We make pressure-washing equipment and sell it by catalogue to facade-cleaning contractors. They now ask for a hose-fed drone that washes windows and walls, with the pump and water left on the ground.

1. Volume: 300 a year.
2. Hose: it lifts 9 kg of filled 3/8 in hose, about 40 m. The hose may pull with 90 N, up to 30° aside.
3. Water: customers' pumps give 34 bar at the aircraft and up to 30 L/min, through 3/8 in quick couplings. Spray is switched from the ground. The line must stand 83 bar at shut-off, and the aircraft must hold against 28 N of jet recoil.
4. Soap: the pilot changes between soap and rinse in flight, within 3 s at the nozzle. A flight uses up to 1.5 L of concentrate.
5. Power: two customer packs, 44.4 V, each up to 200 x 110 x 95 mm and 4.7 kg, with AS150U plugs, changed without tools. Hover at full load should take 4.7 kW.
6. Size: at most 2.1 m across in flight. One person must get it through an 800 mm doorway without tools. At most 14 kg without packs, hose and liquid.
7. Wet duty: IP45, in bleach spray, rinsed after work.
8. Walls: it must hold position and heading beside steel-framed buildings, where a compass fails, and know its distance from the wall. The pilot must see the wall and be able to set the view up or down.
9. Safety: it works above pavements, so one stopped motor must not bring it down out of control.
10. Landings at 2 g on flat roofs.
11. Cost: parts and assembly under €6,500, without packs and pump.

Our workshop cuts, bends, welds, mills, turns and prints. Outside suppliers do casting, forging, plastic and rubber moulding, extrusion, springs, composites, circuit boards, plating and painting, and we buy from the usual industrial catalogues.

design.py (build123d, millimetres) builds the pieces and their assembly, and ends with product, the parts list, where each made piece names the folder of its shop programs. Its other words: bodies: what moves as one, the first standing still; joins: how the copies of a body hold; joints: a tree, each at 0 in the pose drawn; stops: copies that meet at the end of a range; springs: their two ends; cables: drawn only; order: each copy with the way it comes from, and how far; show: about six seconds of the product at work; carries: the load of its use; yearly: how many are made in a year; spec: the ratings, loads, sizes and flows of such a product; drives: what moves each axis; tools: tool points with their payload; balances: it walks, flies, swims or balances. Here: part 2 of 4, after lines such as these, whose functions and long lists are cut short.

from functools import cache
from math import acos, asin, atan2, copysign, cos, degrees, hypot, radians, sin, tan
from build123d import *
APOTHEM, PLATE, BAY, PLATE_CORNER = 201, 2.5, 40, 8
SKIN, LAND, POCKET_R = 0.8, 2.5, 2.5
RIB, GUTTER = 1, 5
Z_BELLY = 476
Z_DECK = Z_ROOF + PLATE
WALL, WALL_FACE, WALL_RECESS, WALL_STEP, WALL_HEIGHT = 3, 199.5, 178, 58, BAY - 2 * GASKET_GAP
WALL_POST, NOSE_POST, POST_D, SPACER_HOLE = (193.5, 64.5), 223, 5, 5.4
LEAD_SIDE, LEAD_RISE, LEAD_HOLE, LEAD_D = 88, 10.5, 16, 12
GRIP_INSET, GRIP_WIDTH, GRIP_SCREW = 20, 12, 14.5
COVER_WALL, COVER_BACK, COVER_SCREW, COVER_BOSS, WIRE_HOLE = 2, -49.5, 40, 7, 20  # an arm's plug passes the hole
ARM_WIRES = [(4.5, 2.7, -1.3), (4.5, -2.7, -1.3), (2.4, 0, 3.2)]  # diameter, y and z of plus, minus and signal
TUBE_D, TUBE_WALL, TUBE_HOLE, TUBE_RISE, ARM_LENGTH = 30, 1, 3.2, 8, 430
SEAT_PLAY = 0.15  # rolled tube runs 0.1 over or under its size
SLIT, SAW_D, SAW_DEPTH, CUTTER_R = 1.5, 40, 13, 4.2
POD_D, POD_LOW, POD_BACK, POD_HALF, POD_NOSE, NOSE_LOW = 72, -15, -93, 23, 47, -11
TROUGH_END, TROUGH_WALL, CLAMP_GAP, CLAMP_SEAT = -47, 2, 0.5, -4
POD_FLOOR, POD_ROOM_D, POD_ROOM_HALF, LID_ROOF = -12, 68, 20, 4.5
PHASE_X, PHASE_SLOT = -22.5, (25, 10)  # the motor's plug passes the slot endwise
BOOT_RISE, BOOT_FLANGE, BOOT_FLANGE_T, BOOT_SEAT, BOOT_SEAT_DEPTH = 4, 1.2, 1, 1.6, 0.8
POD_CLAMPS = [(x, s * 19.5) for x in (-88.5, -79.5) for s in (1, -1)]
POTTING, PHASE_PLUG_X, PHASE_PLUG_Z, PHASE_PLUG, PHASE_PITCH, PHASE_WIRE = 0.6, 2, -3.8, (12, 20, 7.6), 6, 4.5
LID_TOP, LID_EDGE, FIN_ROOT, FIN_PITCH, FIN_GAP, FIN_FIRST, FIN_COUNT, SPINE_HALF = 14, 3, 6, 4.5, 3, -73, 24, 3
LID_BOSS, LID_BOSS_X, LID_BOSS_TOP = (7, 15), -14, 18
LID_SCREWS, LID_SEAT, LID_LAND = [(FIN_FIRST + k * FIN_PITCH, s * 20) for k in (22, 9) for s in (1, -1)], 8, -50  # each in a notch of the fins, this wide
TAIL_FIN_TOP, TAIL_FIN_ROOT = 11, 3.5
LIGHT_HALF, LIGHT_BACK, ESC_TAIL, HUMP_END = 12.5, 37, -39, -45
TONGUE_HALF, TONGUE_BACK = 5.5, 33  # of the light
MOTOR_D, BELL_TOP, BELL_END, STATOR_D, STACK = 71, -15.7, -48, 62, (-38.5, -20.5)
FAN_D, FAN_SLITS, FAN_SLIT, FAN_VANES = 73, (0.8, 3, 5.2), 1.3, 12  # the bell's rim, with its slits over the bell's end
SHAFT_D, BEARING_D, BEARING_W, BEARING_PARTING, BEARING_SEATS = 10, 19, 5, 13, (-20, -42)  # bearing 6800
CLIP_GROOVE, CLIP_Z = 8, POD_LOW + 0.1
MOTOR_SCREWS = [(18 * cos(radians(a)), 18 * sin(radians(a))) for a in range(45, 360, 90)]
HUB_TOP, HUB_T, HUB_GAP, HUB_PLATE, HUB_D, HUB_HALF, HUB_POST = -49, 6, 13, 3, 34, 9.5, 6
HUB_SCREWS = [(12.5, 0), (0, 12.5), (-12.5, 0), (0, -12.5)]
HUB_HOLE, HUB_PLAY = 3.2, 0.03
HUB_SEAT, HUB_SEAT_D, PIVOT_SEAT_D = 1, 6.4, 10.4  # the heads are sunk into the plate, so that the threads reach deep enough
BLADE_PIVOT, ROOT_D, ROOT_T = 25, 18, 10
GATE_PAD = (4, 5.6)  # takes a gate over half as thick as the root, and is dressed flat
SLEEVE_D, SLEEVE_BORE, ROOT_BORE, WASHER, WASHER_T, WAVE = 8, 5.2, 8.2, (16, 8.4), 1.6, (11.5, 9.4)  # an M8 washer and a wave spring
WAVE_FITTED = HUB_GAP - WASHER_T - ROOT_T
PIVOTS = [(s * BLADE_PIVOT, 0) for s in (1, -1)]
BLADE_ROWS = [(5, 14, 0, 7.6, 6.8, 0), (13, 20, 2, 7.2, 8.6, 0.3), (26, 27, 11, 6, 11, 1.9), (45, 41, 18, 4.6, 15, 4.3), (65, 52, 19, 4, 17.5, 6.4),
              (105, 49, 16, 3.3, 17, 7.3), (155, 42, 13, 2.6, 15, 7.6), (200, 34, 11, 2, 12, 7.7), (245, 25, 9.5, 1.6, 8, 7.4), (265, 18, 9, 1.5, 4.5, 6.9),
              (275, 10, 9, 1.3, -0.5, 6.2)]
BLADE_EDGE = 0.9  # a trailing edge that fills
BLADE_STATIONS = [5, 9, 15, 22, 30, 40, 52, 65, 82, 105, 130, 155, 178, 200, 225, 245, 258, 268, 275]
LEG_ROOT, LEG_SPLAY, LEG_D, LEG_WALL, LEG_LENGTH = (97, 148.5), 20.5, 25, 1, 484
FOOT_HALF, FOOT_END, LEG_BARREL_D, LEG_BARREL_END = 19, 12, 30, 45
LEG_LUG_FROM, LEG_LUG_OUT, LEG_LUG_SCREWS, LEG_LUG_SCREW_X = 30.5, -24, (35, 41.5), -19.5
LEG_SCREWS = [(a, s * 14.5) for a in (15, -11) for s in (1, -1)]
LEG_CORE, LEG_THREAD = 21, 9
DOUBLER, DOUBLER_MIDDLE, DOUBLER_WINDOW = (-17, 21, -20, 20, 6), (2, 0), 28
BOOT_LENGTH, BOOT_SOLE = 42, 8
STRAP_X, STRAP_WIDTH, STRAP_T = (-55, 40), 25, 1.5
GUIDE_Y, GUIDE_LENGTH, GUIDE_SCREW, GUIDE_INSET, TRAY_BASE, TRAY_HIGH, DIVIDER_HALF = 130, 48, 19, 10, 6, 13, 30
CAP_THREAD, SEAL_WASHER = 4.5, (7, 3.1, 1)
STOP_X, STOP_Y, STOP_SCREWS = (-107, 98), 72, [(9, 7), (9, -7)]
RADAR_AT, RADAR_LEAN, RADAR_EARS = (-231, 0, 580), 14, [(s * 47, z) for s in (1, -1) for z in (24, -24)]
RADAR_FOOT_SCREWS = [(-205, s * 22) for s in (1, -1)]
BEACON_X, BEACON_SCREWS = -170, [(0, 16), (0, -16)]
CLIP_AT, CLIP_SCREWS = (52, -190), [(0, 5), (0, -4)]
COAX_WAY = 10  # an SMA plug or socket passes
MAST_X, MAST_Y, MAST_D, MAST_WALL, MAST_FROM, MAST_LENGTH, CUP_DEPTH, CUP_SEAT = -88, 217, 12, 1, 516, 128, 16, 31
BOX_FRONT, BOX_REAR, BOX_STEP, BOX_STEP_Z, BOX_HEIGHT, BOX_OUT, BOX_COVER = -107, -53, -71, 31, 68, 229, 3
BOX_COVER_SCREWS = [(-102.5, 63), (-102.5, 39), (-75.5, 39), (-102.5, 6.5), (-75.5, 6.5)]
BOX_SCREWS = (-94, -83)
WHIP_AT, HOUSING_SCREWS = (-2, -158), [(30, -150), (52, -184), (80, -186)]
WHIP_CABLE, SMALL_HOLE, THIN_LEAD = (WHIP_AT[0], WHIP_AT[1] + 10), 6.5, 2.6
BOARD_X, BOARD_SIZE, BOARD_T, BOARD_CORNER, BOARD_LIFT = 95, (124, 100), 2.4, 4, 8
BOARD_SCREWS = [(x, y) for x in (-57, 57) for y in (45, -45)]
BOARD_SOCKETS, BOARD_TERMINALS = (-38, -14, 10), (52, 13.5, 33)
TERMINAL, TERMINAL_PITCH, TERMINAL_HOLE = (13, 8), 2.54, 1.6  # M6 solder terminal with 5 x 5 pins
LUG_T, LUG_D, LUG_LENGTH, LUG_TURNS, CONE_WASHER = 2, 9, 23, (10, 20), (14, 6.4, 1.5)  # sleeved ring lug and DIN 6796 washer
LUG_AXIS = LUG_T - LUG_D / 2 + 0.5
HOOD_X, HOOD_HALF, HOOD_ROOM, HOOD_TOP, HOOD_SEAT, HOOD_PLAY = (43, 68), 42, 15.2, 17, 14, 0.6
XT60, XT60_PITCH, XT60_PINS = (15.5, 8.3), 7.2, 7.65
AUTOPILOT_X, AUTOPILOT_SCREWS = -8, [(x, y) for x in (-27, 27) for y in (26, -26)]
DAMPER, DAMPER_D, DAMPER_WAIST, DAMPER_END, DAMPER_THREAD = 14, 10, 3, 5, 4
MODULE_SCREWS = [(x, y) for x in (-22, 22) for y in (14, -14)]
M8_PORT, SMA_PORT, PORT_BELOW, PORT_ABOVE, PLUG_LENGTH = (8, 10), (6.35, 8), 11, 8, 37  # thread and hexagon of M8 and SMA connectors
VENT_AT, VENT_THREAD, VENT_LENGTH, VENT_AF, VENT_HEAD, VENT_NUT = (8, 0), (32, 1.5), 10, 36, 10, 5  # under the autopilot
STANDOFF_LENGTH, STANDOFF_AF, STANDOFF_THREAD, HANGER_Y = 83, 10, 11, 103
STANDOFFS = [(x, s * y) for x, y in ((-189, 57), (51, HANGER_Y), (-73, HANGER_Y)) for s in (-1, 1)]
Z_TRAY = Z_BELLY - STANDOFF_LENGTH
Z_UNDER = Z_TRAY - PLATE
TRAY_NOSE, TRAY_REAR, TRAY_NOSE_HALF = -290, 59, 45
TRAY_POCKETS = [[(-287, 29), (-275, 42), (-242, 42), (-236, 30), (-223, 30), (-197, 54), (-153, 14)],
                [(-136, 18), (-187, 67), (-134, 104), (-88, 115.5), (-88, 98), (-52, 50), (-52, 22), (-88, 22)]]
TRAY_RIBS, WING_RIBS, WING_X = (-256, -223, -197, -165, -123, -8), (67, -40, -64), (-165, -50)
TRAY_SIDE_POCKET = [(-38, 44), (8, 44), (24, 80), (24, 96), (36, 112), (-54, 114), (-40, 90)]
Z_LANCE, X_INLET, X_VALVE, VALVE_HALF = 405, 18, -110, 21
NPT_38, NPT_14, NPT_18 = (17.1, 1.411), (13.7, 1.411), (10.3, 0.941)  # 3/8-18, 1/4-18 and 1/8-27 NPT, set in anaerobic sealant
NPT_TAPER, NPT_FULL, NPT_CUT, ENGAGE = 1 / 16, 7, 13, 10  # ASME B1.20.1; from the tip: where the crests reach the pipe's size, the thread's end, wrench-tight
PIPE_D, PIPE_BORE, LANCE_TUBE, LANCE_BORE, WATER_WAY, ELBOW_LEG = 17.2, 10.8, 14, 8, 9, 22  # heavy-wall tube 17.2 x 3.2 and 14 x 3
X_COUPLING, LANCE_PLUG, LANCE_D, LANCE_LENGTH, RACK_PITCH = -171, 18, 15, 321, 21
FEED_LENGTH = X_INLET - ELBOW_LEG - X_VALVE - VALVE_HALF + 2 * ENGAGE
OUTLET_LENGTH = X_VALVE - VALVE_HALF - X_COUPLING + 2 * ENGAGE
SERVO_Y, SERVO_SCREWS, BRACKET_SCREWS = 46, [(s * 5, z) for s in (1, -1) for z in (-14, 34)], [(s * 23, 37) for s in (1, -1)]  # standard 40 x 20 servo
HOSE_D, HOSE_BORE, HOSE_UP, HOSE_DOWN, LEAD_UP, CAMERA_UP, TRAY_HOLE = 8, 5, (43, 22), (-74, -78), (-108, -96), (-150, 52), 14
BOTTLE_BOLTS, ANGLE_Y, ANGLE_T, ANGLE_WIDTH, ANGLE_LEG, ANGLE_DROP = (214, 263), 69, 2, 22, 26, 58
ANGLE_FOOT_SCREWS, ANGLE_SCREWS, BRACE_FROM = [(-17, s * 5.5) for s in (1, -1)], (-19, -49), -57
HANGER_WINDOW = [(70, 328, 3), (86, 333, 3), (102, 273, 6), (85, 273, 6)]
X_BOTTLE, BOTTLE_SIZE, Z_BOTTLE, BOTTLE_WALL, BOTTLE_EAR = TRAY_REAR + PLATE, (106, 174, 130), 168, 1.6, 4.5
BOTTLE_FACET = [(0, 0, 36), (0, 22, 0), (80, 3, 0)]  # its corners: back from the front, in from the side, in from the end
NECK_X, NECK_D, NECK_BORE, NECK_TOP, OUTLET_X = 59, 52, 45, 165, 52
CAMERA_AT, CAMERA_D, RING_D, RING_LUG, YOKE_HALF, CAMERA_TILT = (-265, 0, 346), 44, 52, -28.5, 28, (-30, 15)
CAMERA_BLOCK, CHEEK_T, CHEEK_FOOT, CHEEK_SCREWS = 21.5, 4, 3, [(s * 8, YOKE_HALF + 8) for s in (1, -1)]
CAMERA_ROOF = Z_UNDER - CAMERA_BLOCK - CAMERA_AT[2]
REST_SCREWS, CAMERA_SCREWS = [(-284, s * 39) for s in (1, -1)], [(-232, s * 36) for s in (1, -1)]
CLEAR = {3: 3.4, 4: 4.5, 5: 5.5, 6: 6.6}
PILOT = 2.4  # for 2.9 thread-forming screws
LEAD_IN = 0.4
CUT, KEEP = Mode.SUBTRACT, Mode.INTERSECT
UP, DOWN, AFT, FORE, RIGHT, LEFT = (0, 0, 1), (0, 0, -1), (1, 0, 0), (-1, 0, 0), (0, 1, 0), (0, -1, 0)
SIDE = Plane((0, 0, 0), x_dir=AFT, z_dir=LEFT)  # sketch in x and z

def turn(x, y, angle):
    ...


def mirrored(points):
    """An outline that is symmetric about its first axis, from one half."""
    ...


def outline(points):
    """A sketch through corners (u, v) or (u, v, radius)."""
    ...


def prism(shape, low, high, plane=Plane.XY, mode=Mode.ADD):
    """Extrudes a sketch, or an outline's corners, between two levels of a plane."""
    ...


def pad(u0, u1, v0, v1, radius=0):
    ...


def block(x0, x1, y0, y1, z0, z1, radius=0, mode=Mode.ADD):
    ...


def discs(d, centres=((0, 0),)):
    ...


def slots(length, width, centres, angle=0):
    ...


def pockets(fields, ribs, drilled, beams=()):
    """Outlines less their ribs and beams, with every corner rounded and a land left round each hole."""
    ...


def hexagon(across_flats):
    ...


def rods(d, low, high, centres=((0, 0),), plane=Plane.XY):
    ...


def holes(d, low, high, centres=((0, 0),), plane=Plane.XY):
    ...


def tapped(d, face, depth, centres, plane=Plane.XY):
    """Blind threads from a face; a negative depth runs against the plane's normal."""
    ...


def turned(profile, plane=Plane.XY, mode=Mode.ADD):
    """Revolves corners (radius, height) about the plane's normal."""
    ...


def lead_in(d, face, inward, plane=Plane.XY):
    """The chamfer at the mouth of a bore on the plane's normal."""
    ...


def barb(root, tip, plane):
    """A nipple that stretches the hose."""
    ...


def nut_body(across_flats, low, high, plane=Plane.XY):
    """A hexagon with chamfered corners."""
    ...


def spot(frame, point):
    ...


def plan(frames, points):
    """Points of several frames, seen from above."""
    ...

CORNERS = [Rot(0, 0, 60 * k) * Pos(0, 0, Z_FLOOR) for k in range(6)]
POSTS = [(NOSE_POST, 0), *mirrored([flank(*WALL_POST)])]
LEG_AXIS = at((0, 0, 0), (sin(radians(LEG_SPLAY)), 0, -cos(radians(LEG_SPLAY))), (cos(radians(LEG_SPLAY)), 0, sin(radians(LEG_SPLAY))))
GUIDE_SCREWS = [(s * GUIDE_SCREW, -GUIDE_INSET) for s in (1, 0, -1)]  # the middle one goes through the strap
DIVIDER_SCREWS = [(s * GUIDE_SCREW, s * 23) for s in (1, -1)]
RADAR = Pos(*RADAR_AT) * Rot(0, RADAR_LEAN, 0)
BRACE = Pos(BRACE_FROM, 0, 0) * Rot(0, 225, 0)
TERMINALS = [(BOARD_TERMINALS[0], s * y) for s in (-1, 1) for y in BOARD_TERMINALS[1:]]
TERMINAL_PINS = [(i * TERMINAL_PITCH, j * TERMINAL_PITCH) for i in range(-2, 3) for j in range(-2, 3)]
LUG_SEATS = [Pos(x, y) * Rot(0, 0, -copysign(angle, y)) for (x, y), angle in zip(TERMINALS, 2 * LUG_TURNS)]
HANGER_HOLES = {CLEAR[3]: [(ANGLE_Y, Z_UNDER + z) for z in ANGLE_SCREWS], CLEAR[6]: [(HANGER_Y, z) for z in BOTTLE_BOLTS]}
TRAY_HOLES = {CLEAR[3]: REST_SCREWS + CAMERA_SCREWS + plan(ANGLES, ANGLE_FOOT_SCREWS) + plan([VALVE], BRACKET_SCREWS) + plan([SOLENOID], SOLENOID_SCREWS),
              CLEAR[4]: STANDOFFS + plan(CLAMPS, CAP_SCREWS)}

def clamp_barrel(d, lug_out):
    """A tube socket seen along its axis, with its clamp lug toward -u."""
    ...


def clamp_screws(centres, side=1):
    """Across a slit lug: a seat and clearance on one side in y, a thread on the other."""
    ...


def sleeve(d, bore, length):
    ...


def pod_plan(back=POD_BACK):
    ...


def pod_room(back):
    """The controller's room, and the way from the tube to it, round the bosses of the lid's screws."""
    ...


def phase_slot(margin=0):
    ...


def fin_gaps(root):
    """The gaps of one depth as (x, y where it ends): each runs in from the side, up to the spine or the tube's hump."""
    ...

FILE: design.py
def make_pod_lid():
    """It is screwed down all round the room, on non-setting sealant. Only its tail stands off the housing, so that the clamp screws pinch the tube."""
    with BuildPart() as part:
        prism(pod_plan(POD_BACK - 20), 0, LID_TOP)
        fillet(part.edges().group_by(Axis.Z)[-1], LID_EDGE)
        block(POD_BACK, HUMP_END, -POD_D, POD_D, TAIL_FIN_TOP, LID_TOP, mode=CUT)
        with BuildSketch(Plane.YZ.offset(POD_BACK)) as hump:
            Circle(TUBE_D / 2 + TROUGH_WALL)
            Rectangle(2 * POD_HALF, 2 * TAIL_FIN_TOP)
            fillet(hump.vertices().filter_by(lambda v: abs(v.X) < TUBE_D / 2 and v.Y > 1), 5.2)
        extrude(amount=HUMP_END - POD_BACK)
        block(POD_BACK - 30, POD_BACK, -POD_D, POD_D, 0, POD_D, mode=CUT)
        block(POD_BACK, POD_D, -POD_D, POD_D, -POD_D, 0, mode=CUT)
        block(POD_BACK, LID_LAND, -POD_D, POD_D, 0, CLAMP_GAP, mode=CUT)
        prism(slots(LID_BOSS[1], LID_BOSS[0], [(LID_BOSS_X, 0)], 90), LID_TOP, LID_BOSS_TOP)
        for root in (FIN_ROOT, TAIL_FIN_ROOT):
            prism(slots(60, FIN_GAP, [(x, s * (y + 30)) for x, y in fin_gaps(root) for s in (1, -1)], 90), root, LID_TOP, mode=CUT)
        prism(slots(20 + LID_SEAT, LID_SEAT, [(x, y + copysign(10, y)) for x, y in LID_SCREWS], 90), FIN_ROOT, LID_TOP, mode=CUT)
        holes(TUBE_D, POD_BACK, TROUGH_END, plane=Plane.YZ)
        prism(pod_room(TROUGH_END), 0, LID_ROOF, mode=CUT)
        block(0, POD_NOSE, -TONGUE_HALF, TONGUE_HALF, 0, LID_ROOF, mode=CUT)
        block(LIGHT_BACK, POD_NOSE + 10, -LIGHT_HALF, LIGHT_HALF, 0, LID_TOP, 2.7, CUT)
        holes(CLEAR[3], 0, FIN_ROOT, LID_SCREWS)
        holes(3, CLAMP_GAP, LID_TOP, POD_CLAMPS)
    return part.part


def make_speed_controller():
    # Wholly cast in resin, with flying leads, so that the drained pod holds nothing bare. Its transistors lie against the finned lid
    with BuildPart() as part:
        rods(56, POTTING, LID_ROOF)
        block(ESC_TAIL, 0, -11, 11, POTTING, LID_ROOF, 2)
        rods(8, -19, 1, [(s * 16, -3) for s in (1, -1)], Plane.YZ)
        block(ESC_TAIL, ESC_TAIL + 6, -9, 9, -6, POTTING, 2)
    return part.part


def phase_shell(inset):
    """The keyed outline of the three-pole connector."""
    u, v = PHASE_PLUG[1] / 2 - inset, PHASE_PLUG[2] / 2 - inset
    return [(-u, -v, 0.5), (u - 2, -v), (u, 2 - v), (u, v, 0.5), (-u, v, 0.5)]


def make_phase_plug():
    # On the motor's leads: it comes up through the floor ahead of the motor
    with BuildPart() as part:
        prism(phase_shell(0), -PHASE_PLUG[0], 0, Plane.YZ)
        prism(phase_shell(1), 0, 7, Plane.YZ)
    return part.part


def make_phase_socket():
    # On the controller's leads, which lie in loops of 50 and more, so that lid and housing part by 50 before it is pulled
    with BuildPart() as part:
        prism(phase_shell(0), 0, PHASE_PLUG[0], Plane.YZ)
        prism(phase_shell(1), 0, 7.2, Plane.YZ, CUT)
    return part.part


def make_lead_boot():
    # Moulded on the motor's leads. It plugs the slot in the pod's floor and keeps the leads off its edge; the motor's screws squeeze its flange by a fifth
    with BuildPart() as part:
        prism(phase_slot(0.1), POD_LOW, POD_LOW + BOOT_RISE)
        prism(phase_slot(BOOT_FLANGE), POD_LOW, POD_LOW + BOOT_FLANGE_T)
        chamfer(part.edges().group_by(Axis.Z)[-1], 0.8)
        holes(PHASE_WIRE, POD_LOW, POD_LOW + BOOT_RISE, [(PHASE_X, k * PHASE_PITCH) for k in (-1, 0, 1)])
    return part.part


def make_light():
    """Potted in the lid with the controller that feeds it; its tongue reaches under the lid's roof."""
    with BuildPart() as part:
        block(LIGHT_BACK, POD_NOSE, 0.1 - LIGHT_HALF, LIGHT_HALF - 0.1, 0, LID_TOP - 1, 2.7)
        fillet(part.edges().group_by(Axis.Z)[-1], 2)
        rods(5, POD_NOSE - 1, POD_NOSE + 0.5, [(y, 5.5) for y in (-7, 0, 7)], Plane.YZ)
        block(TONGUE_BACK, LIGHT_BACK, 0.2 - TONGUE_HALF, TONGUE_HALF - 0.2, POTTING, LID_ROOF)
    return part.part


def make_motor_stator():
    # 24 wound teeth round the bearing tube
    end = BEARING_SEATS[1]
    with BuildPart() as part:
        rods(60, POD_LOW - 3, POD_LOW)
        rods(24, end, POD_LOW)
        rods(43, *STACK)
        rods(9, STACK[1], POD_LOW, MOTOR_SCREWS)
        with BuildSketch(Plane.XY.offset(STACK[0])):
            with PolarLocations(STATOR_D / 2 - 5.1, 24):
                Rectangle(10, 3)
            with PolarLocations(STATOR_D / 2 - 0.7, 24):
                Rectangle(1, 6.4)
        extrude(amount=STACK[1] - STACK[0])
        with BuildSketch(Plane.XY.offset(STACK[0] - 2)):
            with PolarLocations(STATOR_D / 2 - 5, 24):
                Rectangle(6, 5.2)
        extrude(amount=STACK[1] - STACK[0] + 4)
        holes(BEARING_D - 2, end, POD_LOW)
        for z in BEARING_SEATS:
            holes(BEARING_D - 0.01, z, z + BEARING_W)
        holes(4, POD_LOW - 7, POD_LOW, MOTOR_SCREWS)
    return part.part

def make_motor_bell():
    """Its end is shut. Vanes throw air and water out through the slits of its rim."""
    r, floor, shaft, rim = MOTOR_D / 2, BEARING_SEATS[1] - 1, SHAFT_D / 2 + 0.005, BELL_END + FAN_SLITS[-1] + FAN_SLIT + 0.9
    with BuildPart() as part:
        turned([(0, HUB_TOP - 3), (SHAFT_D / 2 - LEAD_IN, HUB_TOP - 3), (SHAFT_D / 2, HUB_TOP - 3 + LEAD_IN), (SHAFT_D / 2, HUB_TOP), (HUB_D / 2, HUB_TOP), (HUB_D / 2, BELL_END),
                (FAN_D / 2, BELL_END), (FAN_D / 2, rim), (r, rim), (r, BELL_TOP), (r - 2, BELL_TOP), (r - 2, BELL_END + FAN_SLITS[0]), (r - 6, BELL_END + FAN_SLITS[0]),
                (HUB_D / 2, floor), (6.2, floor), (6.2, floor + 1), (shaft, floor + 1),
                (shaft, CLIP_Z), (CLIP_GROOVE / 2, CLIP_Z), (CLIP_GROOVE / 2, CLIP_Z + 1.05), (shaft, CLIP_Z + 1.05), (shaft, POD_FLOOR - LEAD_IN),
                (shaft - LEAD_IN, POD_FLOOR), (0, POD_FLOOR)])
        with BuildSketch(Plane.XY.offset(STACK[0])):  # magnets
            with PolarLocations(r - 2.9, 28):
                Rectangle(2.2, 6)
        extrude(amount=STACK[1] - STACK[0])
        with BuildSketch(*(Plane.XY.offset(BELL_END + z) for z in FAN_SLITS)):
            Circle(FAN_D)
            Circle(r - 3, mode=CUT)
            with PolarLocations(r - 2.5, FAN_VANES):
                Rectangle(3, 2, mode=CUT)
        extrude(amount=FAN_SLIT, mode=CUT)
        holes(3, HUB_TOP, floor, HUB_SCREWS)
    return part.part


def make_bearing_outer_ring():
    return sleeve(BEARING_D, BEARING_PARTING, BEARING_W)


def make_bearing_inner_ring():
    return sleeve(BEARING_PARTING - 0.1, SHAFT_D, BEARING_W)


def make_shaft_clip():
    # An E-clip, open toward +x
    with BuildPart() as part:
        rods(2 * CLIP_GROOVE, 0, 1)
        holes(CLIP_GROOVE, 0, 1)
        prism(mirrored([(0, 3.3), (2.3, 3.3), (8, 3.6)]), 0, 1, mode=CUT)
        prism(slots(6.5, 3, [(-1.6, s * 4) for s in (1, -1)]), 0, 1, mode=CUT)
    return part.part


def hub_plan():
    with BuildSketch() as sketch:
        Circle(HUB_D / 2)
        SlotCenterToCenter(2 * BLADE_PIVOT, 2 * HUB_HALF)
        fillet(sketch.vertices().filter_by(lambda v: abs(v.X) < HUB_D / 2 and abs(v.Y) > 1), 6)
    return sketch.sketch


def make_propeller_hub():
    with BuildPart() as part:
        prism(hub_plan(), -HUB_T, 0)
        rods(HUB_POST, -HUB_T - HUB_GAP, -HUB_T, HUB_SCREWS)
        holes(HUB_HOLE, -HUB_T - HUB_GAP, 0, HUB_SCREWS)
        holes(SHAFT_D + HUB_PLAY, -HUB_T, 0)
        lead_in(SHAFT_D + HUB_PLAY, 0, -1)
        holes(5, -HUB_T, 0, PIVOTS)
    return part.part


def make_propeller_plate():
    with BuildPart() as part:
        prism(hub_plan(), 0, HUB_PLATE)
        holes(CLEAR[3], 0, HUB_PLATE, HUB_SCREWS)
        holes(SLEEVE_BORE, 0, HUB_PLATE, PIVOTS)
        holes(HUB_SEAT_D, 0, HUB_SEAT, HUB_SCREWS)
        holes(PIVOT_SEAT_D, 0, HUB_SEAT, PIVOTS)
        holes(10, 0, HUB_PLATE)
    return part.part


def make_blade_sleeve():
    return sleeve(SLEEVE_D, SLEEVE_BORE, HUB_GAP)  # the bolt is tightened on it and the blade turns round it


def make_blade_washer():
    return sleeve(*WASHER, WASHER_T)


def make_wave_spring():
    return sleeve(*WAVE, WAVE_FITTED)


def blade_rows():
    """The rows at closer steps, so that the loft doesn't bulge."""
    spans = [r[0] for r in BLADE_ROWS]
    curves = [Edge.make_spline([Vector(r[0], r[k]) for r in BLADE_ROWS], parameters=spans) for k in range(1, 6)]
    return [(x, *(c.geom_adaptor().Value(x).Y() for c in curves)) for x in BLADE_STATIONS]


def aerofoil(row, hand):
    """The upper and the lower curve of one section, from the leading edge back to the blunt trailing edge."""
    x, chord, pitch, thick, ahead, up = row
    curves = []
    for side in (1, -1):
        points = []
        for f in (0, 0.02, 0.08, 0.19, 0.35, 0.55, 0.77, 1):
            half = (thick - BLADE_EDGE) * 1.3 * f ** 0.5 * (1 - f) + BLADE_EDGE / 2 * min(1, 5 * f ** 0.5)
            y, z = turn(-f * chord, 0, pitch)
            points.append(Vector(x, hand * (ahead + y), up + z + side * half + 0.1 * chord * f * (1 - f) * min(1, pitch / 7)))
        curves.append(Edge.make_spline(points, parameters=list(range(len(points)))))
    return curves


def blade_root():
    """The boss round the pivot bolt, drafted from its middle."""
    r, h = ROOT_D / 2, ROOT_T / 2
    return [(0, -h), (r - 0.15, -h), (r, 0), (r - 0.15, h), (0, h)]


def gate_pad():
    """Its section, drafted from the middle."""
    w, h = GATE_PAD[0] / 2, GATE_PAD[1] / 2
    return [(-w, 0), (0.1 - w, -h), (w - 0.1, -h), (w, 0), (w - 0.1, h), (0.1 - w, h)]


def blade(hand):
    with BuildPart() as part:
        loft([Face(Wire([upper, Edge.make_line(upper @ 1, lower @ 1), lower])) for upper, lower in (aerofoil(row, hand) for row in blade_rows())])
        turned(blade_root())
        prism(gate_pad(), -ROOT_D / 2 - 0.1, 2 - ROOT_D / 2, Plane.YZ)
        holes(ROOT_BORE, -ROOT_T, ROOT_T)
    return part.part


def make_blade_ccw():
    return blade(1)


def make_blade_cw():
    return blade(-1)


# ---------------------------------------------------------------- legs

def make_leg_socket():
    """z runs down the leg; the slanted top lies on the belly."""
    slope, r = tan(radians(LEG_SPLAY)), LEG_BARREL_D / 2
    with BuildPart() as part:
        prism(clamp_barrel(LEG_BARREL_D, LEG_LUG_OUT), FOOT_END, LEG_BARREL_END)
        block(-FOOT_HALF, FOOT_HALF, -FOOT_HALF, FOOT_HALF, -FOOT_HALF, FOOT_END)
        prism([(-FOOT_HALF, -FOOT_HALF * slope), (FOOT_HALF, FOOT_HALF * slope), (FOOT_HALF, LEG_BARREL_END), (LEG_LUG_OUT, LEG_BARREL_END), (LEG_LUG_OUT, LEG_LUG_FROM, 2),
               (-r, LEG_LUG_FROM, CUTTER_R), (-r, FOOT_END - 3, CUTTER_R), (-FOOT_HALF, FOOT_END - 7)], -FOOT_HALF, FOOT_HALF, SIDE, KEEP)
        holes(LEG_D + SEAT_PLAY, FOOT_END, LEG_BARREL_END)
        holes(LEG_CORE, -FOOT_HALF, FOOT_END)
        lead_in(LEG_D + SEAT_PLAY, LEG_BARREL_END, -1)
        prism(slots(100, SAW_D, [(LEG_LUG_OUT + SAW_DEPTH - SAW_D / 2, LEG_LUG_SCREWS[0] + 50 - SAW_D / 2)], 90), -SLIT / 2, SLIT / 2, SIDE, CUT)
        clamp_screws([(LEG_LUG_SCREW_X, z) for z in LEG_LUG_SCREWS])
        tapped(3, 0, -LEG_THREAD, LEG_SCREWS, Plane(LEG_AXIS.inverse()))
    return part.part


def make_leg_doubler():
    # Bonded inside the belly with epoxy, it backs the leg's socket and spreads the pull of its screws
    with BuildPart() as part:
        prism(pad(*DOUBLER), 0, PLATE)
        holes(DOUBLER_WINDOW, 0, PLATE, [DOUBLER_MIDDLE])
        holes(CLEAR[3], 0, PLATE, LEG_SCREWS)
    return part.part


def make_leg():
    return sleeve(LEG_D, LEG_D - 2 * LEG_WALL, LEG_LENGTH)


def make_boot():
    """z = 0 is the end of the leg."""
    mouth = BOOT_SOLE - BOOT_LENGTH
    with BuildPart() as part:
        turned([(0, 0), (LEG_D / 2 - 0.4, 0), (LEG_D / 2 - 0.4, mouth), (15.2, mouth), (16, -8, 14), (19.8, 2, 2.5), (11, BOOT_SOLE), (0, BOOT_SOLE)])
        with BuildSketch(Plane.XY.offset(mouth)):
            for angle in (-11, 11):
                with PolarLocations(15.3, 4, angle):
                    Circle(1.5)
        extrude(amount=-mouth - 4)
        prism(discs(17) - discs(13), BOOT_SOLE - 1, BOOT_SOLE, mode=CUT)
    return part.part


# ---------------------------------------------------------------- deck, radar and antennas

def tray_screws(centres):
    holes(CLEAR[3], 0, TRAY_BASE, centres)
    holes(6.4, TRAY_BASE - 2, TRAY_HIGH, centres)


def make_battery_guide():
    """The pack lies on the ledge; the strap is pinched under it."""
    with BuildPart() as part:
        prism([(-20, 0), (6, 0), (6, TRAY_HIGH), (0, TRAY_HIGH), (0, TRAY_BASE), (-20, TRAY_BASE)], -GUIDE_LENGTH / 2, GUIDE_LENGTH / 2, Plane.YZ)
        block(-STRAP_WIDTH / 2 - 1, STRAP_WIDTH / 2 + 1, -20, 6, 0, STRAP_T, mode=CUT)
        tray_screws(GUIDE_SCREWS)
    return part.part


def make_battery_divider():
    with BuildPart() as part:
        prism([(-DIVIDER_HALF, 0), (DIVIDER_HALF, 0), (DIVIDER_HALF, TRAY_BASE), (16, TRAY_BASE), (13, TRAY_HIGH + 2), (-13, TRAY_HIGH + 2), (-16, TRAY_BASE),
               (-DIVIDER_HALF, TRAY_BASE)], -GUIDE_LENGTH / 2, GUIDE_LENGTH / 2, Plane.YZ)
        block(-STRAP_WIDTH / 2 - 1, STRAP_WIDTH / 2 + 1, -DIVIDER_HALF, DIVIDER_HALF, 0, STRAP_T + 1, mode=CUT)
        block(-STRAP_WIDTH / 2 - 1, STRAP_WIDTH / 2 + 1, -9, 9, 0, TRAY_HIGH + 2, mode=CUT)
        tray_screws(DIVIDER_SCREWS)
    return part.part


def make_battery_stop():
    with BuildPart() as part:
        prism([(-5, 0), (16, 0), (16, TRAY_BASE), (0, TRAY_BASE), (0, TRAY_HIGH, 1), (-5, TRAY_HIGH, 1)], -13, 13, SIDE)
        tray_screws(STOP_SCREWS)
    return part.part


def make_strap():
    """A slack loop, its spare length folded back through the buckle; y = 0 is the middle of the deck. Round a pack 96 high, 100 are left to overlap."""
    out = GUIDE_Y + 7
    loop = [(out + 6, 22), (out - 8, 46), (100, 59), (62, 66), (28, 55), (9, 34)]
    with BuildPart() as part:
        with BuildSketch(Plane.YZ):
            with BuildLine():
                Line((8, 0), (out, 0))
                JernArc((out, 0), (1, 0), 6, 80)
                Spline((out + 6 * sin(radians(80)), 6 - 6 * cos(radians(80))), *loop, (3, 18), tangents=(turn(1, 0, 80), (0, -1)))
                Line((3, 18), (3, 5))
                JernArc((3, 5), (0, -1), 5, 90)
            face = make_face()
            add(offset(face, STRAP_T, mode=Mode.PRIVATE) & pad(0, 101, 34, 80))
            offset(face, -STRAP_T, mode=CUT)
        extrude(amount=STRAP_WIDTH / 2, both=True)
        prism(slots(12, 5, [(9.7, 34)], 62), -STRAP_WIDTH / 2 - 2.5, STRAP_WIDTH / 2 + 2.5, Plane.YZ)
        prism([(101, 57.9), (124, 50), (147, 35), (148, 36.3), (125, 52.6), (101, 60.2)], -STRAP_WIDTH / 2, STRAP_WIDTH / 2, Plane.YZ)
        holes(3.1, 0, STRAP_T, [(0, GUIDE_Y - GUIDE_INSET)])
    return part.part


def make_tray_nut():
    # A closed cap nut with an O-ring in its face seals the screw's hole in the deck
    with BuildPart() as part:
        turned([(0, 0), (3.6, 0), (3.6, 1), (2.6, 1), (2.6, 6, 2), (0, 6)])
        prism(hexagon(5.5), 1, 3.4)
        holes(3, 0, CAP_THREAD)
    return part.part


def make_seal_washer():
    return sleeve(*SEAL_WASHER)


def make_lead_clip():
    with BuildPart() as part:
        prism([(12, 0), (12, TRAY_BASE), (-9, TRAY_BASE), (-20, 14), (-41, 14, 3), (-41, 0, 5)], -6, 6, Plane.YZ)
        holes(11, -6, 6, [(-30, 8.5)], Plane.YZ)
        block(-6, 6, -34.5, -25.5, 9, 15, mode=CUT)
        tray_screws(CLIP_SCREWS)
    return part.part


def make_radar_bracket():
    """Two wings behind the radar, on a foot that follows the nose. z = 0 is the deck."""
    low, high = [(p[0], p[2] - Z_DECK) for p in (spot(RADAR, (0, 0, z)) for z in (-42, 39))]
    nose = -APOTHEM / cos(radians(30))
    face = Plane(Pos(0, 0, -Z_DECK) * RADAR * Plane.YZ.location)
    with BuildPart() as part:
        prism([(nose + 1, 0), (-188, 0), (-188, 17), (-203, 17), (-206, 21), (-206, 82), (-213, high[1] - 1), high, low, (nose + 1, low[1] - 9)], -54, 54, SIDE)
        prism([(s * y, z) for s in (1, -1) for y, z in [(38, 0), (38, 8), (54, 26), (54, 42), (43, 53), (43, 64), (54, 75), (54, 88), (44, 98)][::s]], -260, -180, Plane.YZ, KEEP)
        prism([(-24, 100), (-24, 30), (-12, 17), (12, 17), (24, 30), (24, 100)], -260, -180, Plane.YZ, CUT)
        for s in (1, -1):
            loft([Plane.XY.offset(z) * outline([(nose - 30, s * y), (nose + 1 - back, s * y), (nose + 1 - back + 70 * tan(radians(30)), s * (y + 70)), (nose - 30, s * (y + 70))])
                  for z, y, back in ((0, 2, 0), (34, 42, 20))], mode=CUT)
        prism(slots(30, 7, [(x, y + copysign(11.5, y)) for x, y in plan([CORNERS[3]], POSTS[1:])], 90), 0, 100, mode=CUT)
        holes(7, 0, 20, [(-NOSE_POST, 0)])
        holes(4, 0, 7, RADAR_FOOT_SCREWS)
        holes(4, -1, 7, RADAR_EARS, face)
    return part.part


def make_radar():
    """x = 0 is its back."""
    with BuildPart() as part:
        prism(pad(-41, 41, -41, 41, 7), -9, 0, Plane.YZ)
        prism(pad(-38, 38, -36, 38, 8), -20, -9, Plane.YZ)
        fillet(part.edges().group_by(Axis.X)[0], 3)
        for y, z in RADAR_EARS:
            prism(pad(y - 7, y + 6.5, z - 7, z + 7, 3) if y > 0 else pad(y - 6.5, y + 7, z - 7, z + 7, 3), -3, 0, Plane.YZ)
        for y in range(-24, 25, 12):
            for edge, root in ((-40.5, -35), (40.5, 37)):
                prism([(-9, edge), (-9, root), (-17, root)], y - 0.8, y + 0.8, SIDE)
        prism(slots(32, 12, [(-9, 0)], 90), 36, 45, SIDE)
        rods(4.5, 45, 46.5, [(-9, 10), (-9, -10)], SIDE)
        rods(8, 45, 49, [(-9, 0)], SIDE)
        prism(pad(-18.5, -15.5, -3, 3, 0.5), 36.5, 39, SIDE, CUT)
        holes(CLEAR[3], -3, 0, RADAR_EARS, Plane.YZ)
    return part.part


def make_beacon():
    with BuildPart() as part:
        block(-15.5, 15.5, -24, 24, 0, 27, 2)
        holes(3, 0, 7, BEACON_SCREWS)
        holes(12, 0, 3)
    return part.part


def box_side():
    return [(BOX_FRONT, 0, 2), (BOX_STEP, 0, 2), (BOX_STEP, BOX_STEP_Z, 2), (BOX_REAR, BOX_STEP_Z, 4), (BOX_REAR, BOX_HEIGHT, 4), (BOX_FRONT, BOX_HEIGHT, 2)]


def make_mast_box_left():
    """z = 0 is the belly. The aerial lead runs down through it."""
    level = PLATE + BAY / 2
    with BuildPart() as part:
        prism(box_side(), APOTHEM + 0.3, BOX_OUT, SIDE)
        prism(pad(BOX_FRONT + 2, BOX_STEP - 2, level + 1 - WALL_HEIGHT / 2, level - 1 + WALL_HEIGHT / 2), WALL_FACE, APOTHEM + 0.3, SIDE)
        prism(pad(BOX_FRONT + 8.5, BOX_STEP - 8, 4, MAST_FROM - Z_BELLY - 3, 2), APOTHEM + 3, BOX_OUT, SIDE, CUT)
        prism(pad(BOX_STEP, BOX_REAR - 3, BOX_STEP_Z + 4, BOX_HEIGHT - 3, 2), APOTHEM + 3, BOX_OUT, SIDE, CUT)
        holes(MAST_D + 0.2, MAST_FROM - Z_BELLY, BOX_HEIGHT, [(MAST_X, -MAST_Y)])
        holes(COAX_WAY, 0, BOX_HEIGHT, [(MAST_X, -MAST_Y)])
        holes(CLEAR[3], WALL_FACE, APOTHEM + 3, [(x, level) for x in BOX_SCREWS], SIDE)
        holes(PILOT, BOX_OUT - 9, BOX_OUT, BOX_COVER_SCREWS, SIDE)
    return part.part


def make_mast_box_right():
    with BuildPart() as part:
        add(make_mast_box_left())
        mirror(about=Plane.XZ, mode=Mode.REPLACE)
    return part.part


def make_mast_cover():
    with BuildPart() as part:
        prism(box_side(), 0, BOX_COVER)
        holes(CLEAR[3], 0, BOX_COVER, BOX_COVER_SCREWS)
    return part.part


def make_mast():
    return sleeve(MAST_D, MAST_D - 2 * MAST_WALL, MAST_LENGTH)


def make_antenna_cup():
    """Its floor holds the SMA socket that the antenna screws onto."""
    with BuildPart() as part:
        turned([(MAST_D / 2 + 0.1, 0), (8.8, 0), (8.8, 15, 10), (16.5, 29), (16.5, CUP_SEAT + 4), (15.4, CUP_SEAT + 4), (15.4, CUP_SEAT), (SMALL_HOLE / 2, CUP_SEAT),
                (SMALL_HOLE / 2, CUP_DEPTH + 2), (MAST_D / 2 - 0.5, CUP_DEPTH), (MAST_D / 2 + 0.1, CUP_DEPTH)])
        prism(hexagon(SMA_PORT[1] + 0.4), CUP_DEPTH, CUP_SEAT - PLATE, mode=CUT)
    return part.part


def make_antenna():
    """A sixteen-sided radome that stands on the cup's rim."""
    with BuildPart() as part:
        for z, r in ((4.2, 16.3), (68, 13.8)):
            with BuildSketch(Plane.XY.offset(z)):
                RegularPolygon(r, 16)
        loft(ruled=True)
        turned([(5.5, 0), (15.1, 0), (15.1, 5), (5.5, 5)])
        rods(12, 3, 5)
        holes(SMA_PORT[0], 3, 9.5)
    return part.part


def make_antenna_housing():
    """Under the left edge; z = 0 is the belly."""
    x, y = WHIP_AT
    with BuildPart() as part:
        block(x - 13, 47, y - 8, y + 18, -12, 0, 3)
        block(36, 47, -190, y, -12, 0, 2)
        prism([(44, 0), (44, -10), (57, -22), (99, -22), (107, -6), (107, 0)], 179, 199, SIDE)
        block(43, 108, -APOTHEM, -179, -3, 0, 1.5)
        turned([(0, -12), (12, -12), (5.5, -20), (4.5, -20), (4.5, -29), (0, -29)], Plane((x, y, 0)))
        block(x - 8, x + 20, y - 4, y + 15.5, -9, 0, 2, CUT)
        radial, lateral = WALL_POST
        prism(slots(27, 7, [(lateral, -radial - 10)], 90), -22, 0, mode=CUT)  # a key reaches the wall's screw
        holes(7.2, -29, -9, [WHIP_AT])
        holes(PILOT, -9, 0, HOUSING_SCREWS)
    return part.part


def make_whip_antenna():
    with BuildPart() as part:
        turned([(0, 0), (3.5, 0), (3.5, -96, 3), (0, -96)])
    return part.part


# ---------------------------------------------------------------- electronics

def make_power_board():
    with BuildPart() as part:
        block(-BOARD_SIZE[0] / 2, BOARD_SIZE[0] / 2, -BOARD_SIZE[1] / 2, BOARD_SIZE[1] / 2, 0, BOARD_T, BOARD_CORNER)
        holes(3.2, 0, BOARD_T, BOARD_SCREWS)
        holes(TERMINAL_HOLE, 0, BOARD_T, [(x + u, y + v) for x, y in TERMINALS for u, v in TERMINAL_PINS])
        holes(2.7, 0, BOARD_T, [(x + t * XT60_PITCH / 2, s * (BOARD_SIZE[1] / 2 - XT60_PINS)) for x in BOARD_SOCKETS for s in (1, -1) for t in (1, -1)])
    return part.part


def make_board_terminal():
    # Takes the ring lug of a battery lead
    half = TERMINAL[0] / 2
    with BuildPart() as part:
        block(-half, half, -half, half, 0, TERMINAL[1], 0.5)
        holes(6, 0, TERMINAL[1])
    return part.part


def make_ring_lug():
    # Crimped on 8 AWG wire, its barrel downward and covered by adhesive heat-shrink
    with BuildPart() as part:
        rods(12, 0, LUG_T)
        block(0, 12, -LUG_D / 2 + 1, LUG_D / 2 - 1, 0, LUG_T)
        rods(LUG_D, 9, LUG_LENGTH, [(0, LUG_AXIS)], Plane.YZ)
        holes(CONE_WASHER[1], 0, LUG_T)
    return part.part


def make_terminal_washer():
    return sleeve(*CONE_WASHER)  # pressed flat, it keeps the lug's clamp force through heat and vibration


def make_terminal_hood():
    # Walls off the four poles, keeps the lugs from turning and the screws from leaving. It is nylon, as it sits on the hot board
    half, screws = (CONE_WASHER[0] + HOOD_PLAY) / 2, BOARD_SCREWS[2:]
    with BuildPart() as part:
        block(*HOOD_X, -HOOD_HALF, HOOD_HALF, 0, HOOD_TOP, 2)
        prism(slots(2 * screws[0][1] + 10, 10, [(screws[0][0], 0)], 90), 0, HOOD_TOP)
        for (x, y), seat in zip(TERMINALS, LUG_SEATS):
            block(x - half, x + half, y - half, y + half, 0, HOOD_ROOM, 1, CUT)
            prism(pad(0, LUG_LENGTH, -(LUG_D + HOOD_PLAY) / 2, (LUG_D + HOOD_PLAY) / 2), 0, HOOD_ROOM, Plane(seat), CUT)
        holes(CLEAR[3], 0, HOOD_TOP, screws)
        holes(6.4, HOOD_SEAT, HOOD_TOP, screws)
    return part.part


def make_lead_grip():
    # A cushioned P-clip: it takes the pull on a battery lead
    with BuildPart() as part:
        rods(LEAD_D + 6, -GRIP_WIDTH / 2, GRIP_WIDTH / 2, [(0, LEAD_RISE)], Plane.YZ)
        prism([(0, 0), (GRIP_SCREW + 6, 0), (GRIP_SCREW + 6, 2), (9, 2), (6, 6), (0, 6)], -GRIP_WIDTH / 2, GRIP_WIDTH / 2, Plane.YZ)
        holes(LEAD_D, -GRIP_WIDTH / 2, GRIP_WIDTH / 2, [(0, LEAD_RISE)], Plane.YZ)
        holes(CLEAR[4], 0, 2, [(0, GRIP_SCREW)])
    return part.part


def make_autopilot():
    # A cube on its carrier board
    with BuildPart() as part:
        block(-32, 32, -31, 31, 0, 2, 4)
        block(-30, 30, -21, 21, 2, 11, 3)
        block(-19, 19, -19, 19, 11, 23, 3)
        holes(CLEAR[3], 0, 2, AUTOPILOT_SCREWS)
    return part.part


def module(length, width, height):
    with BuildPart() as part:
        block(-length / 2, length / 2, -width / 2, width / 2, 0, height, 3)
        prism(slots(length - 14, 2, [(0, y) for y in range(-12, 13, 4)]), height - 2, height, mode=CUT)
        holes(3, 0, 7, MODULE_SCREWS)
    return part.part


def make_satellite_receiver():
    return module(length=60, width=42, height=14)


def make_radio():
    return module(length=78, width=40, height=15)


def make_modem():
    return module(length=70, width=46, height=18)


def make_wall_spacer():
    return sleeve(POST_D, 3, BAY)


def make_board_spacer():
    return sleeve(6, 3, BOARD_LIFT)


def make_damper():
    # A soft silicone waist between two threaded ends: on four of them the autopilot rings at 36 Hz, well under the rotors' 67 to 100
    with BuildPart() as part:
        rods(DAMPER_WAIST, 0, DAMPER)
        for face, way_in in ((0, 1), (DAMPER, -1)):
            rods(DAMPER_D, *sorted((face, face + way_in * DAMPER_END)))
            holes(3, *sorted((face, face + way_in * DAMPER_THREAD)))
    return part.part


def make_drain_valve():
    # A duckbill lets water out of the bay and none in
    r = SMALL_HOLE / 2
    with BuildPart() as part:
        turned([(1.5, 0.5), (r + 1, 0.5), (r + 1, 0), (r, 0), (r, -SKIN), (r + 0.7, -SKIN), (1.2, -SKIN - 4), (0, -SKIN - 4), (0, -SKIN - 3), (1.5, -SKIN)])
    return part.part


def make_bay_vent():
    # The bay breathes through its membrane, which passes air and no water; the payload plate shields it from the jet. The bay's 4.4 L follow the outside in 0.2 s,
    # so the autopilot's barometer reads height, and a chill of 10 K a minute draws 11 Pa, under 1 m
    with BuildPart() as part:
        rods(VENT_THREAD[0], -VENT_LENGTH, 0)
        nut_body(VENT_AF, 0, 4)
        turned([(0, 4), (VENT_AF / 2 - 0.5, 4), (VENT_AF / 2 - 0.5, VENT_HEAD, 2), (0, VENT_HEAD)])
        holes(VENT_THREAD[0] - 5, -VENT_LENGTH, 3.5)
        holes(VENT_THREAD[0] - 2, 4, VENT_HEAD - 2)
        with BuildSketch(Plane.XY.offset(4.5)):
            with PolarLocations(VENT_AF / 2 - 2, 6):
                Rectangle(6, 9)
        extrude(amount=2, mode=CUT)
    return part.part


def make_vent_nut():
    with BuildPart() as part:
        nut_body(VENT_AF, 0, VENT_NUT)
        holes(VENT_THREAD[0], 0, VENT_NUT)
    return part.part


def panel_socket(d, across_flats):
    """z = 0 is the inner face of the plate."""
    with BuildPart() as part:
        nut_body(across_flats, 0, 2.5)
        rods(d, -PORT_BELOW, PORT_ABOVE)
    return part.part


def panel_nut(d, across_flats):
    with BuildPart() as part:
        prism(hexagon(across_flats), 0, 2)
        holes(d, 0, 2)
    return part.part


def cable_plug(d, shell_d, shell, boot_d=0, cable_d=0):
    """Screws onto a panel socket from z = 0; the cable leaves along z."""
    with BuildPart() as part:
        turned([(d / 2, 0), (shell_d / 2, 0), (shell_d / 2, shell * 0.45), (shell_d / 2 - 0.6, shell * 0.5), (shell_d / 2, shell * 0.55), (shell_d / 2, shell),
                *([(boot_d / 2, shell), (boot_d / 2 - 0.5, PLUG_LENGTH), (0, PLUG_LENGTH)] if boot_d else [(0, shell)]), (0, 7), (d / 2, 7)])
        if cable_d:
            holes(cable_d, 7, PLUG_LENGTH)
    return part.part


def make_port():
    return panel_socket(*M8_PORT)


def make_port_nut():
    return panel_nut(*M8_PORT)

def make_port_plug():
    return cable_plug(M8_PORT[0], shell_d=10.5, shell=14, boot_d=9, cable_d=5.6)


def make_port_cap():
    return cable_plug(M8_PORT[0], shell_d=10.5, shell=9)


def make_aerial_socket():
    return panel_socket(*SMA_PORT)


def make_aerial_nut():
    return panel_nut(*SMA_PORT)


def make_aerial_plug():
    return cable_plug(SMA_PORT[0], shell_d=8.6, shell=11, boot_d=4.6, cable_d=2.7)


def make_modem_antenna():
    return cable_plug(SMA_PORT[0], shell_d=8.6, shell=11, boot_d=4.6)


def grommet(hole, wall, *bores):
    """Each bore is (diameter, x, y)."""
    with BuildPart() as part:
        r, lip, h = hole / 2, hole * 0.59, wall / 2
        turned([(0, -h - 2), (lip, -h - 2, 1), (lip, -h), (r, -h), (r, h), (lip, h), (lip, h + 2, 1), (0, h + 2)])
        for d, x, y in bores:
            holes(d, -h - 2, h + 2, [(x, y)])
    return part.part


def make_arm_grommet():
    return grommet(WIRE_HOLE, COVER_WALL, *ARM_WIRES)


def make_lead_grommet():
    return grommet(LEAD_HOLE, WALL, (LEAD_D, 0, 0))


def make_small_grommet():
    return grommet(SMALL_HOLE, PLATE, (THIN_LEAD, 0, 0))


def make_payload_grommet():
    return grommet(TRAY_HOLE, PLATE, (11, 0, 0))  # an M8 plug passes


def make_plug_boot():
    with BuildPart() as part:
        loft([Plane.XY.offset(z) * pad(-w, w, -t, t, t - 1) for z, w, t in ((0, 8, 7), (12, 9, 7.5), (24, 15, 8), (30, 16, 8))], ruled=True)
        block(-17, 17, -9, 9, 26, 30, 7.5)
    return part.part


def make_battery_plug():
    with BuildPart() as part:
        prism([(-15, -7, 1), (11, -7), (15, -3), (15, 3), (11, 7), (-15, 7, 1)], 30, 46)
        holes(7, 34, 46, [(-8, 0), (8, 0)])
    return part.part


def xt60(inset):
    """The keyed outline of an XT60 connector."""
    u, v, c = XT60[0] / 2 - inset, XT60[1] / 2 - inset, 2.5 - inset / 2
    return [(-u, -v, 0.5), (u - c, -v), (u, c - v), (u, v - c), (u - c, v), (-u, v, 0.5)]


def make_motor_socket():
    with BuildPart() as part:
        prism(xt60(0), -9.5, 0)
        prism(xt60(0.85), 0, 7.7)
        holes(3.5, 0, 7.7, [(-XT60_PITCH / 2, 0), (XT60_PITCH / 2, 0)])
    return part.part


def make_motor_plug():
    with BuildPart() as part:
        prism(xt60(0), 0, 16)
        prism(xt60(0.85), 0, 7.9, mode=CUT)
        rods(3.5, 0.8, 8, [(-XT60_PITCH / 2, 0), (XT60_PITCH / 2, 0)])
    return part.part


# ---------------------------------------------------------------- payload frame

def make_payload_plate():
    with BuildPart() as part:
        prism(mirrored([(TRAY_NOSE, TRAY_NOSE_HALF, 3), (-228, TRAY_NOSE_HALF, 20), (-135, 106, 30), (-88, 118, 20), (TRAY_REAR, 114, 5)]), 0, PLATE)
        for d, centres in TRAY_HOLES.items():
            holes(d, 0, PLATE, centres)
        prism(slots(29, 24, [(X_INLET, 0)]), 0, PLATE, mode=CUT)
        block(X_COUPLING - 19, X_COUPLING + 4, -10, 10, 0, PLATE, 3, CUT)  # the coupling's hexagon turns in it
        holes(TRAY_HOLE, 0, PLATE, [HOSE_UP, CAMERA_UP, LEAD_UP])
        prism(slots(36, 18, [HOSE_DOWN]), 0, PLATE, mode=CUT)
        block(X_VALVE - 16, X_VALVE + 16, SERVO_Y - 10, SERVO_Y + 10, 0, PLATE, 2.5, CUT)
        fields = [*map(mirrored, TRAY_POCKETS), *([(x, s * y) for x, y in TRAY_SIDE_POCKET] for s in (1, -1))]
        lengthwise = [[(x, y + v) for x, v in mirrored([(x, RIB / 2) for x in WING_X])] for y in WING_RIBS]
        prism(pockets(fields, TRAY_RIBS, {**TRAY_HOLES, TRAY_HOLE: [CAMERA_UP, LEAD_UP]}, lengthwise), 0, PLATE - SKIN, mode=CUT)
    return part.part


def make_standoff():
    with BuildPart() as part:
        prism(hexagon(STANDOFF_AF), 0, STANDOFF_LENGTH)
        tapped(4, 0, STANDOFF_THREAD, [(0, 0)])
        tapped(4, STANDOFF_LENGTH, -STANDOFF_THREAD, [(0, 0)])
    return part.part


def make_hanger():
    """Drawn in y and z of the right side."""
    low, high = BOTTLE_BOLTS
    with BuildPart() as part:
        prism([(HANGER_Y - 10, low - 10, 9.5), (HANGER_Y + 10, low - 10, 9.5), (HANGER_Y + 10, high + 8, 20), (ANGLE_Y + 12, Z_UNDER - 6, 4), (ANGLE_Y - 10, Z_UNDER - 6, 4),
               (ANGLE_Y - 10, Z_UNDER - ANGLE_DROP, 20)], 0, PLATE)
        prism(HANGER_WINDOW, 0, PLATE, mode=CUT)
        for d, centres in HANGER_HOLES.items():
            holes(d, 0, PLATE, centres)
    return part.part


def make_hanger_angle():
    t = ANGLE_T
    with BuildPart() as part:
        prism([(-ANGLE_LEG, 0), (0, 0, 2 * t), (0, -ANGLE_DROP), (-t, -ANGLE_DROP), (-t, -t, t), (-ANGLE_LEG, -t)], -ANGLE_WIDTH / 2, ANGLE_WIDTH / 2, SIDE)
        holes(CLEAR[3], -t, 0, ANGLE_FOOT_SCREWS)
        holes(CLEAR[3], -t, 0, [(0, z) for z in ANGLE_SCREWS], Plane.YZ)
    return part.part


def make_brace():
    """A channel with a pad at each end, lying on its back. It is sketched as it hangs at 45 degrees under the payload plate."""
    drop, top, low = BOTTLE_BOLTS[1] - Z_UNDER, STANDOFFS[-1][0], BRACE_FROM - TRAY_REAR
    side, level, upright = (Plane(BRACE.inverse() * p.location) for p in (SIDE, Plane.XY, Plane.YZ))
    with BuildPart() as part:
        prism([(top - 12, 0), (BRACE_FROM, 0), (TRAY_REAR, low), (TRAY_REAR, drop - 8), (TRAY_REAR - 9, drop - 8)], -12, 12, side)
        prism([(top - 14, -3), (BRACE_FROM - 1, -3), (TRAY_REAR - 3, low - 1), (TRAY_REAR - 3, drop - 9), (top - 14, drop - 9)], -9.5, 9.5, side, CUT)
        holes(CLEAR[4], -3, 0, [(top, 0)], level)
        holes(CLEAR[6], TRAY_REAR - 3, TRAY_REAR, [(0, drop)], upright)
    return part.part


def bottle_body(inset):
    length, width, height = BOTTLE_SIZE
    with BuildPart(mode=Mode.PRIVATE) as part:
        prism(mirrored([(inset, width / 2 - inset, 16 - inset), (length - inset, width / 2 - 4 - inset, 20 - inset)]), inset, height - inset)
        fillet(part.edges().group_by(Axis.Z)[-1], 15 - inset)
        fillet(part.edges().group_by(Axis.Z)[0], 13 - inset)
        for side in (1, -1):
            for z, rise in ((0, 1), (height, -1)):  # each front corner is bevelled off, in a facet that runs out along the side
                a, b, c = (Vector(x, side * (width / 2 - y), z + rise * h) for x, y, h in BOTTLE_FACET)
                inward = (b - a).cross(c - a) * side * rise
                split(bisect_by=Plane(a, z_dir=inward).offset(inset))
        rods(NECK_BORE if inset else NECK_D, height - 10, NECK_TOP + inset, [(NECK_X, 0)])
    return part.part


def make_bottle():
    bolts = [(s * HANGER_Y, z - Z_BOTTLE) for s in (1, -1) for z in BOTTLE_BOLTS]
    with BuildPart() as part:
        add(bottle_body(0))
        prism(pad(-HANGER_Y - 11, HANGER_Y + 11, bolts[0][1] - 13, bolts[1][1] + 11, 6), 0, BOTTLE_EAR, Plane.YZ)
        rods(NECK_D + 5, BOTTLE_SIZE[2] - 1, BOTTLE_SIZE[2] + 5, [(NECK_X, 0)])
        turned([(0, 1), (14, 1), (14, -2), (4, -3), (4, -8), (0, -8)], Plane((OUTLET_X, 0, 0)))
        barb(8, 20, Plane((OUTLET_X, 0, 0), z_dir=DOWN))
        add(bottle_body(BOTTLE_WALL), mode=CUT)
        holes(3.5, -20, 5, [(OUTLET_X, 0)])
        holes(CLEAR[6], 0, BOTTLE_EAR, bolts, Plane.YZ)
    return part.part


def make_bottle_cap():
    with BuildPart() as part:
        turned([(NECK_D / 2, -21), (29, -21), (28.5, 3, 2), (0.6, 3), (0.6, 0), (NECK_D / 2, 0)])
        with BuildSketch(Plane.XY.offset(-21)):
            with PolarLocations(28.7, 24):
                Rectangle(2, 2.4)
        extrude(amount=21.5)
    return part.part


def make_lance_rest():
    rise = Z_LANCE - Z_TRAY
    with BuildPart() as part:
        prism([(s * y, z) for s in (1, -1) for y, z in [(TRAY_NOSE_HALF, 0), (TRAY_NOSE_HALF, 3), (33, 3), (15, rise + 3)][::s]], TRAY_NOSE, TRAY_NOSE + 28, Plane.YZ)
        prism([(TRAY_NOSE, 3), (TRAY_NOSE + 6, 3), (TRAY_NOSE + 11, rise + 3), (TRAY_NOSE, rise + 3)], -TRAY_NOSE_HALF, TRAY_NOSE_HALF, SIDE, CUT)
        prism(slots(30, LANCE_D + 0.2, [(0, rise + 15 - LANCE_D / 2)], 90), TRAY_NOSE, TRAY_NOSE + 28, Plane.YZ, CUT)
        holes(CLEAR[3], 0, 3, REST_SCREWS)
    return part.part


def make_camera_bracket():
    """About the camera's pivot. The ring's tab ends the tilt in a pocket."""
    x0, low, top = CAMERA_AT[0], CAMERA_ROOF, CAMERA_ROOF + CAMERA_BLOCK
    with BuildPart() as part:
        block(TRAY_NOSE - x0, 41, -TRAY_NOSE_HALF, TRAY_NOSE_HALF, low, top, 2)
        prism(pad(-22, 22, 0, 32, 7), -30, 45, Plane.YZ, CUT)
        block(14, 37, -30, 30, low, top - 3, 3, CUT)
        for s in (1, -1):
            block(-12, 10, s * 9, s * 41, low + 12, top, 3, CUT)
            block(13, 26, s * 34, s * 42, low + 3, top, 2, CUT)
            holes(PILOT, low, low + 8, [(x, s * y) for x, y in CHEEK_SCREWS])
        up, down = CAMERA_TILT[1], CAMERA_TILT[0]
        prism([turn(3, 20, -up), turn(3, 41, -up), (0, 42), turn(0, 42, -down / 2), turn(-3, 41, -down), turn(-3, 20, -down)], -5, 5, SIDE, CUT)
        holes(PILOT, top - 12, top, [(x - x0, y) for x, y in REST_SCREWS + CAMERA_SCREWS])
    return part.part


def make_camera_cheek():
    """The right side of the yoke; turned round, it serves the left."""
    low, inner, outer = CAMERA_ROOF, YOKE_HALF, YOKE_HALF + CHEEK_T
    with BuildPart() as part:
        prism([(-13, low), (-3.5, -5, 3), (3.5, -5, 3), (13, low)], -outer, -inner, SIDE)
        prism([(-7, low - CHEEK_FOOT - 1), (0, 7, 1), (7, low - CHEEK_FOOT - 1)], -outer, -inner, SIDE, CUT)
        block(-11.5, 11.5, inner, outer + 8, low - CHEEK_FOOT, low)
        holes(CLEAR[3], -outer, -inner, plane=SIDE)
        holes(CLEAR[3], low - CHEEK_FOOT, low, CHEEK_SCREWS)
    return part.part


def make_camera_ring():
    with BuildPart() as part:
        rods(RING_D, -8, 8, plane=Plane.YZ)
        rods(10, -YOKE_HALF, YOKE_HALF, plane=SIDE)
        block(-3, 3, -4, 4, 0, 39.5)
        block(-5, 6, -6, 6, RING_LUG, 0)
        holes(CAMERA_D + 0.2, -8, 8, plane=Plane.YZ)
        holes(4, -YOKE_HALF, YOKE_HALF, plane=SIDE)
        holes(4, RING_LUG, 0)
    return part.part


def make_camera():
    """Looks along its z."""
    r = CAMERA_D / 2
    with BuildPart() as part:
        turned([(0, -14), (7, -14), (7, -8), (r, -8, 2), (r, 14, 7), (14.5, 19), (14, 27, 2), (8, 27), (7, 25), (0, 25)])
    return part.part


def make_lens():
    with BuildPart() as part:
        turned([(0, 25), (6.8, 25), (6.8, 25.6), (3, 26.6), (0, 26.8)])
    return part.part


def make_thumb_screw():
    with BuildPart() as part:
        turned([(0, -8), (1.5, -8), (1.5, 0), (3, 0), (3, 2), (4.5, 2), (4.5, 6.5, 1), (0, 6.5)])
        prism(hexagon(2.5), 4, 6.5, mode=CUT)
    return part.part


# ---------------------------------------------------------------- water and chemical path

def crest_radius(thread, z):
    """Of a taper pipe thread, at a distance from the pipe's tip."""
    return (thread[0] - (NPT_FULL - z) * NPT_TAPER) / 2


def pipe_profile(d, thread):
    """The outside of one end, from the tip: chamfer, taper, and a land in which the thread runs out."""
    return [(crest_radius(thread, 0) - 1.2, 0), (crest_radius(thread, 1.2), 1.2), (thread[0] / 2, NPT_FULL), (thread[0] / 2, NPT_CUT + 2), (d / 2, NPT_CUT + 3)]


def pipe_port(thread, face, inward, plane=Plane.XY):
    """The tapered thread of a fitting, as the pipe sits in it."""
    corners = [(0, 0), (thread[0] / 2, 0), (thread[0] / 2, ENGAGE - NPT_FULL), (crest_radius(thread, -0.5), ENGAGE + 0.5), (0, ENGAGE + 0.5)]
    turned([(r, face + inward * depth) for r, depth in corners], plane, CUT)


def pipe(d, bore, thread, length):
    end = pipe_profile(d, thread)
    with BuildPart() as part:
        turned([(bore / 2, 0), *end, *((r, length - z) for r, z in reversed(end)), (bore / 2, length)])
    return part.part


def make_feed_pipe():
    return pipe(PIPE_D, PIPE_BORE, NPT_38, FEED_LENGTH)


def make_outlet_pipe():
    return pipe(PIPE_D, PIPE_BORE, NPT_38, OUTLET_LENGTH)


def make_lance():
    return pipe(LANCE_TUBE, LANCE_BORE, NPT_14, LANCE_LENGTH)
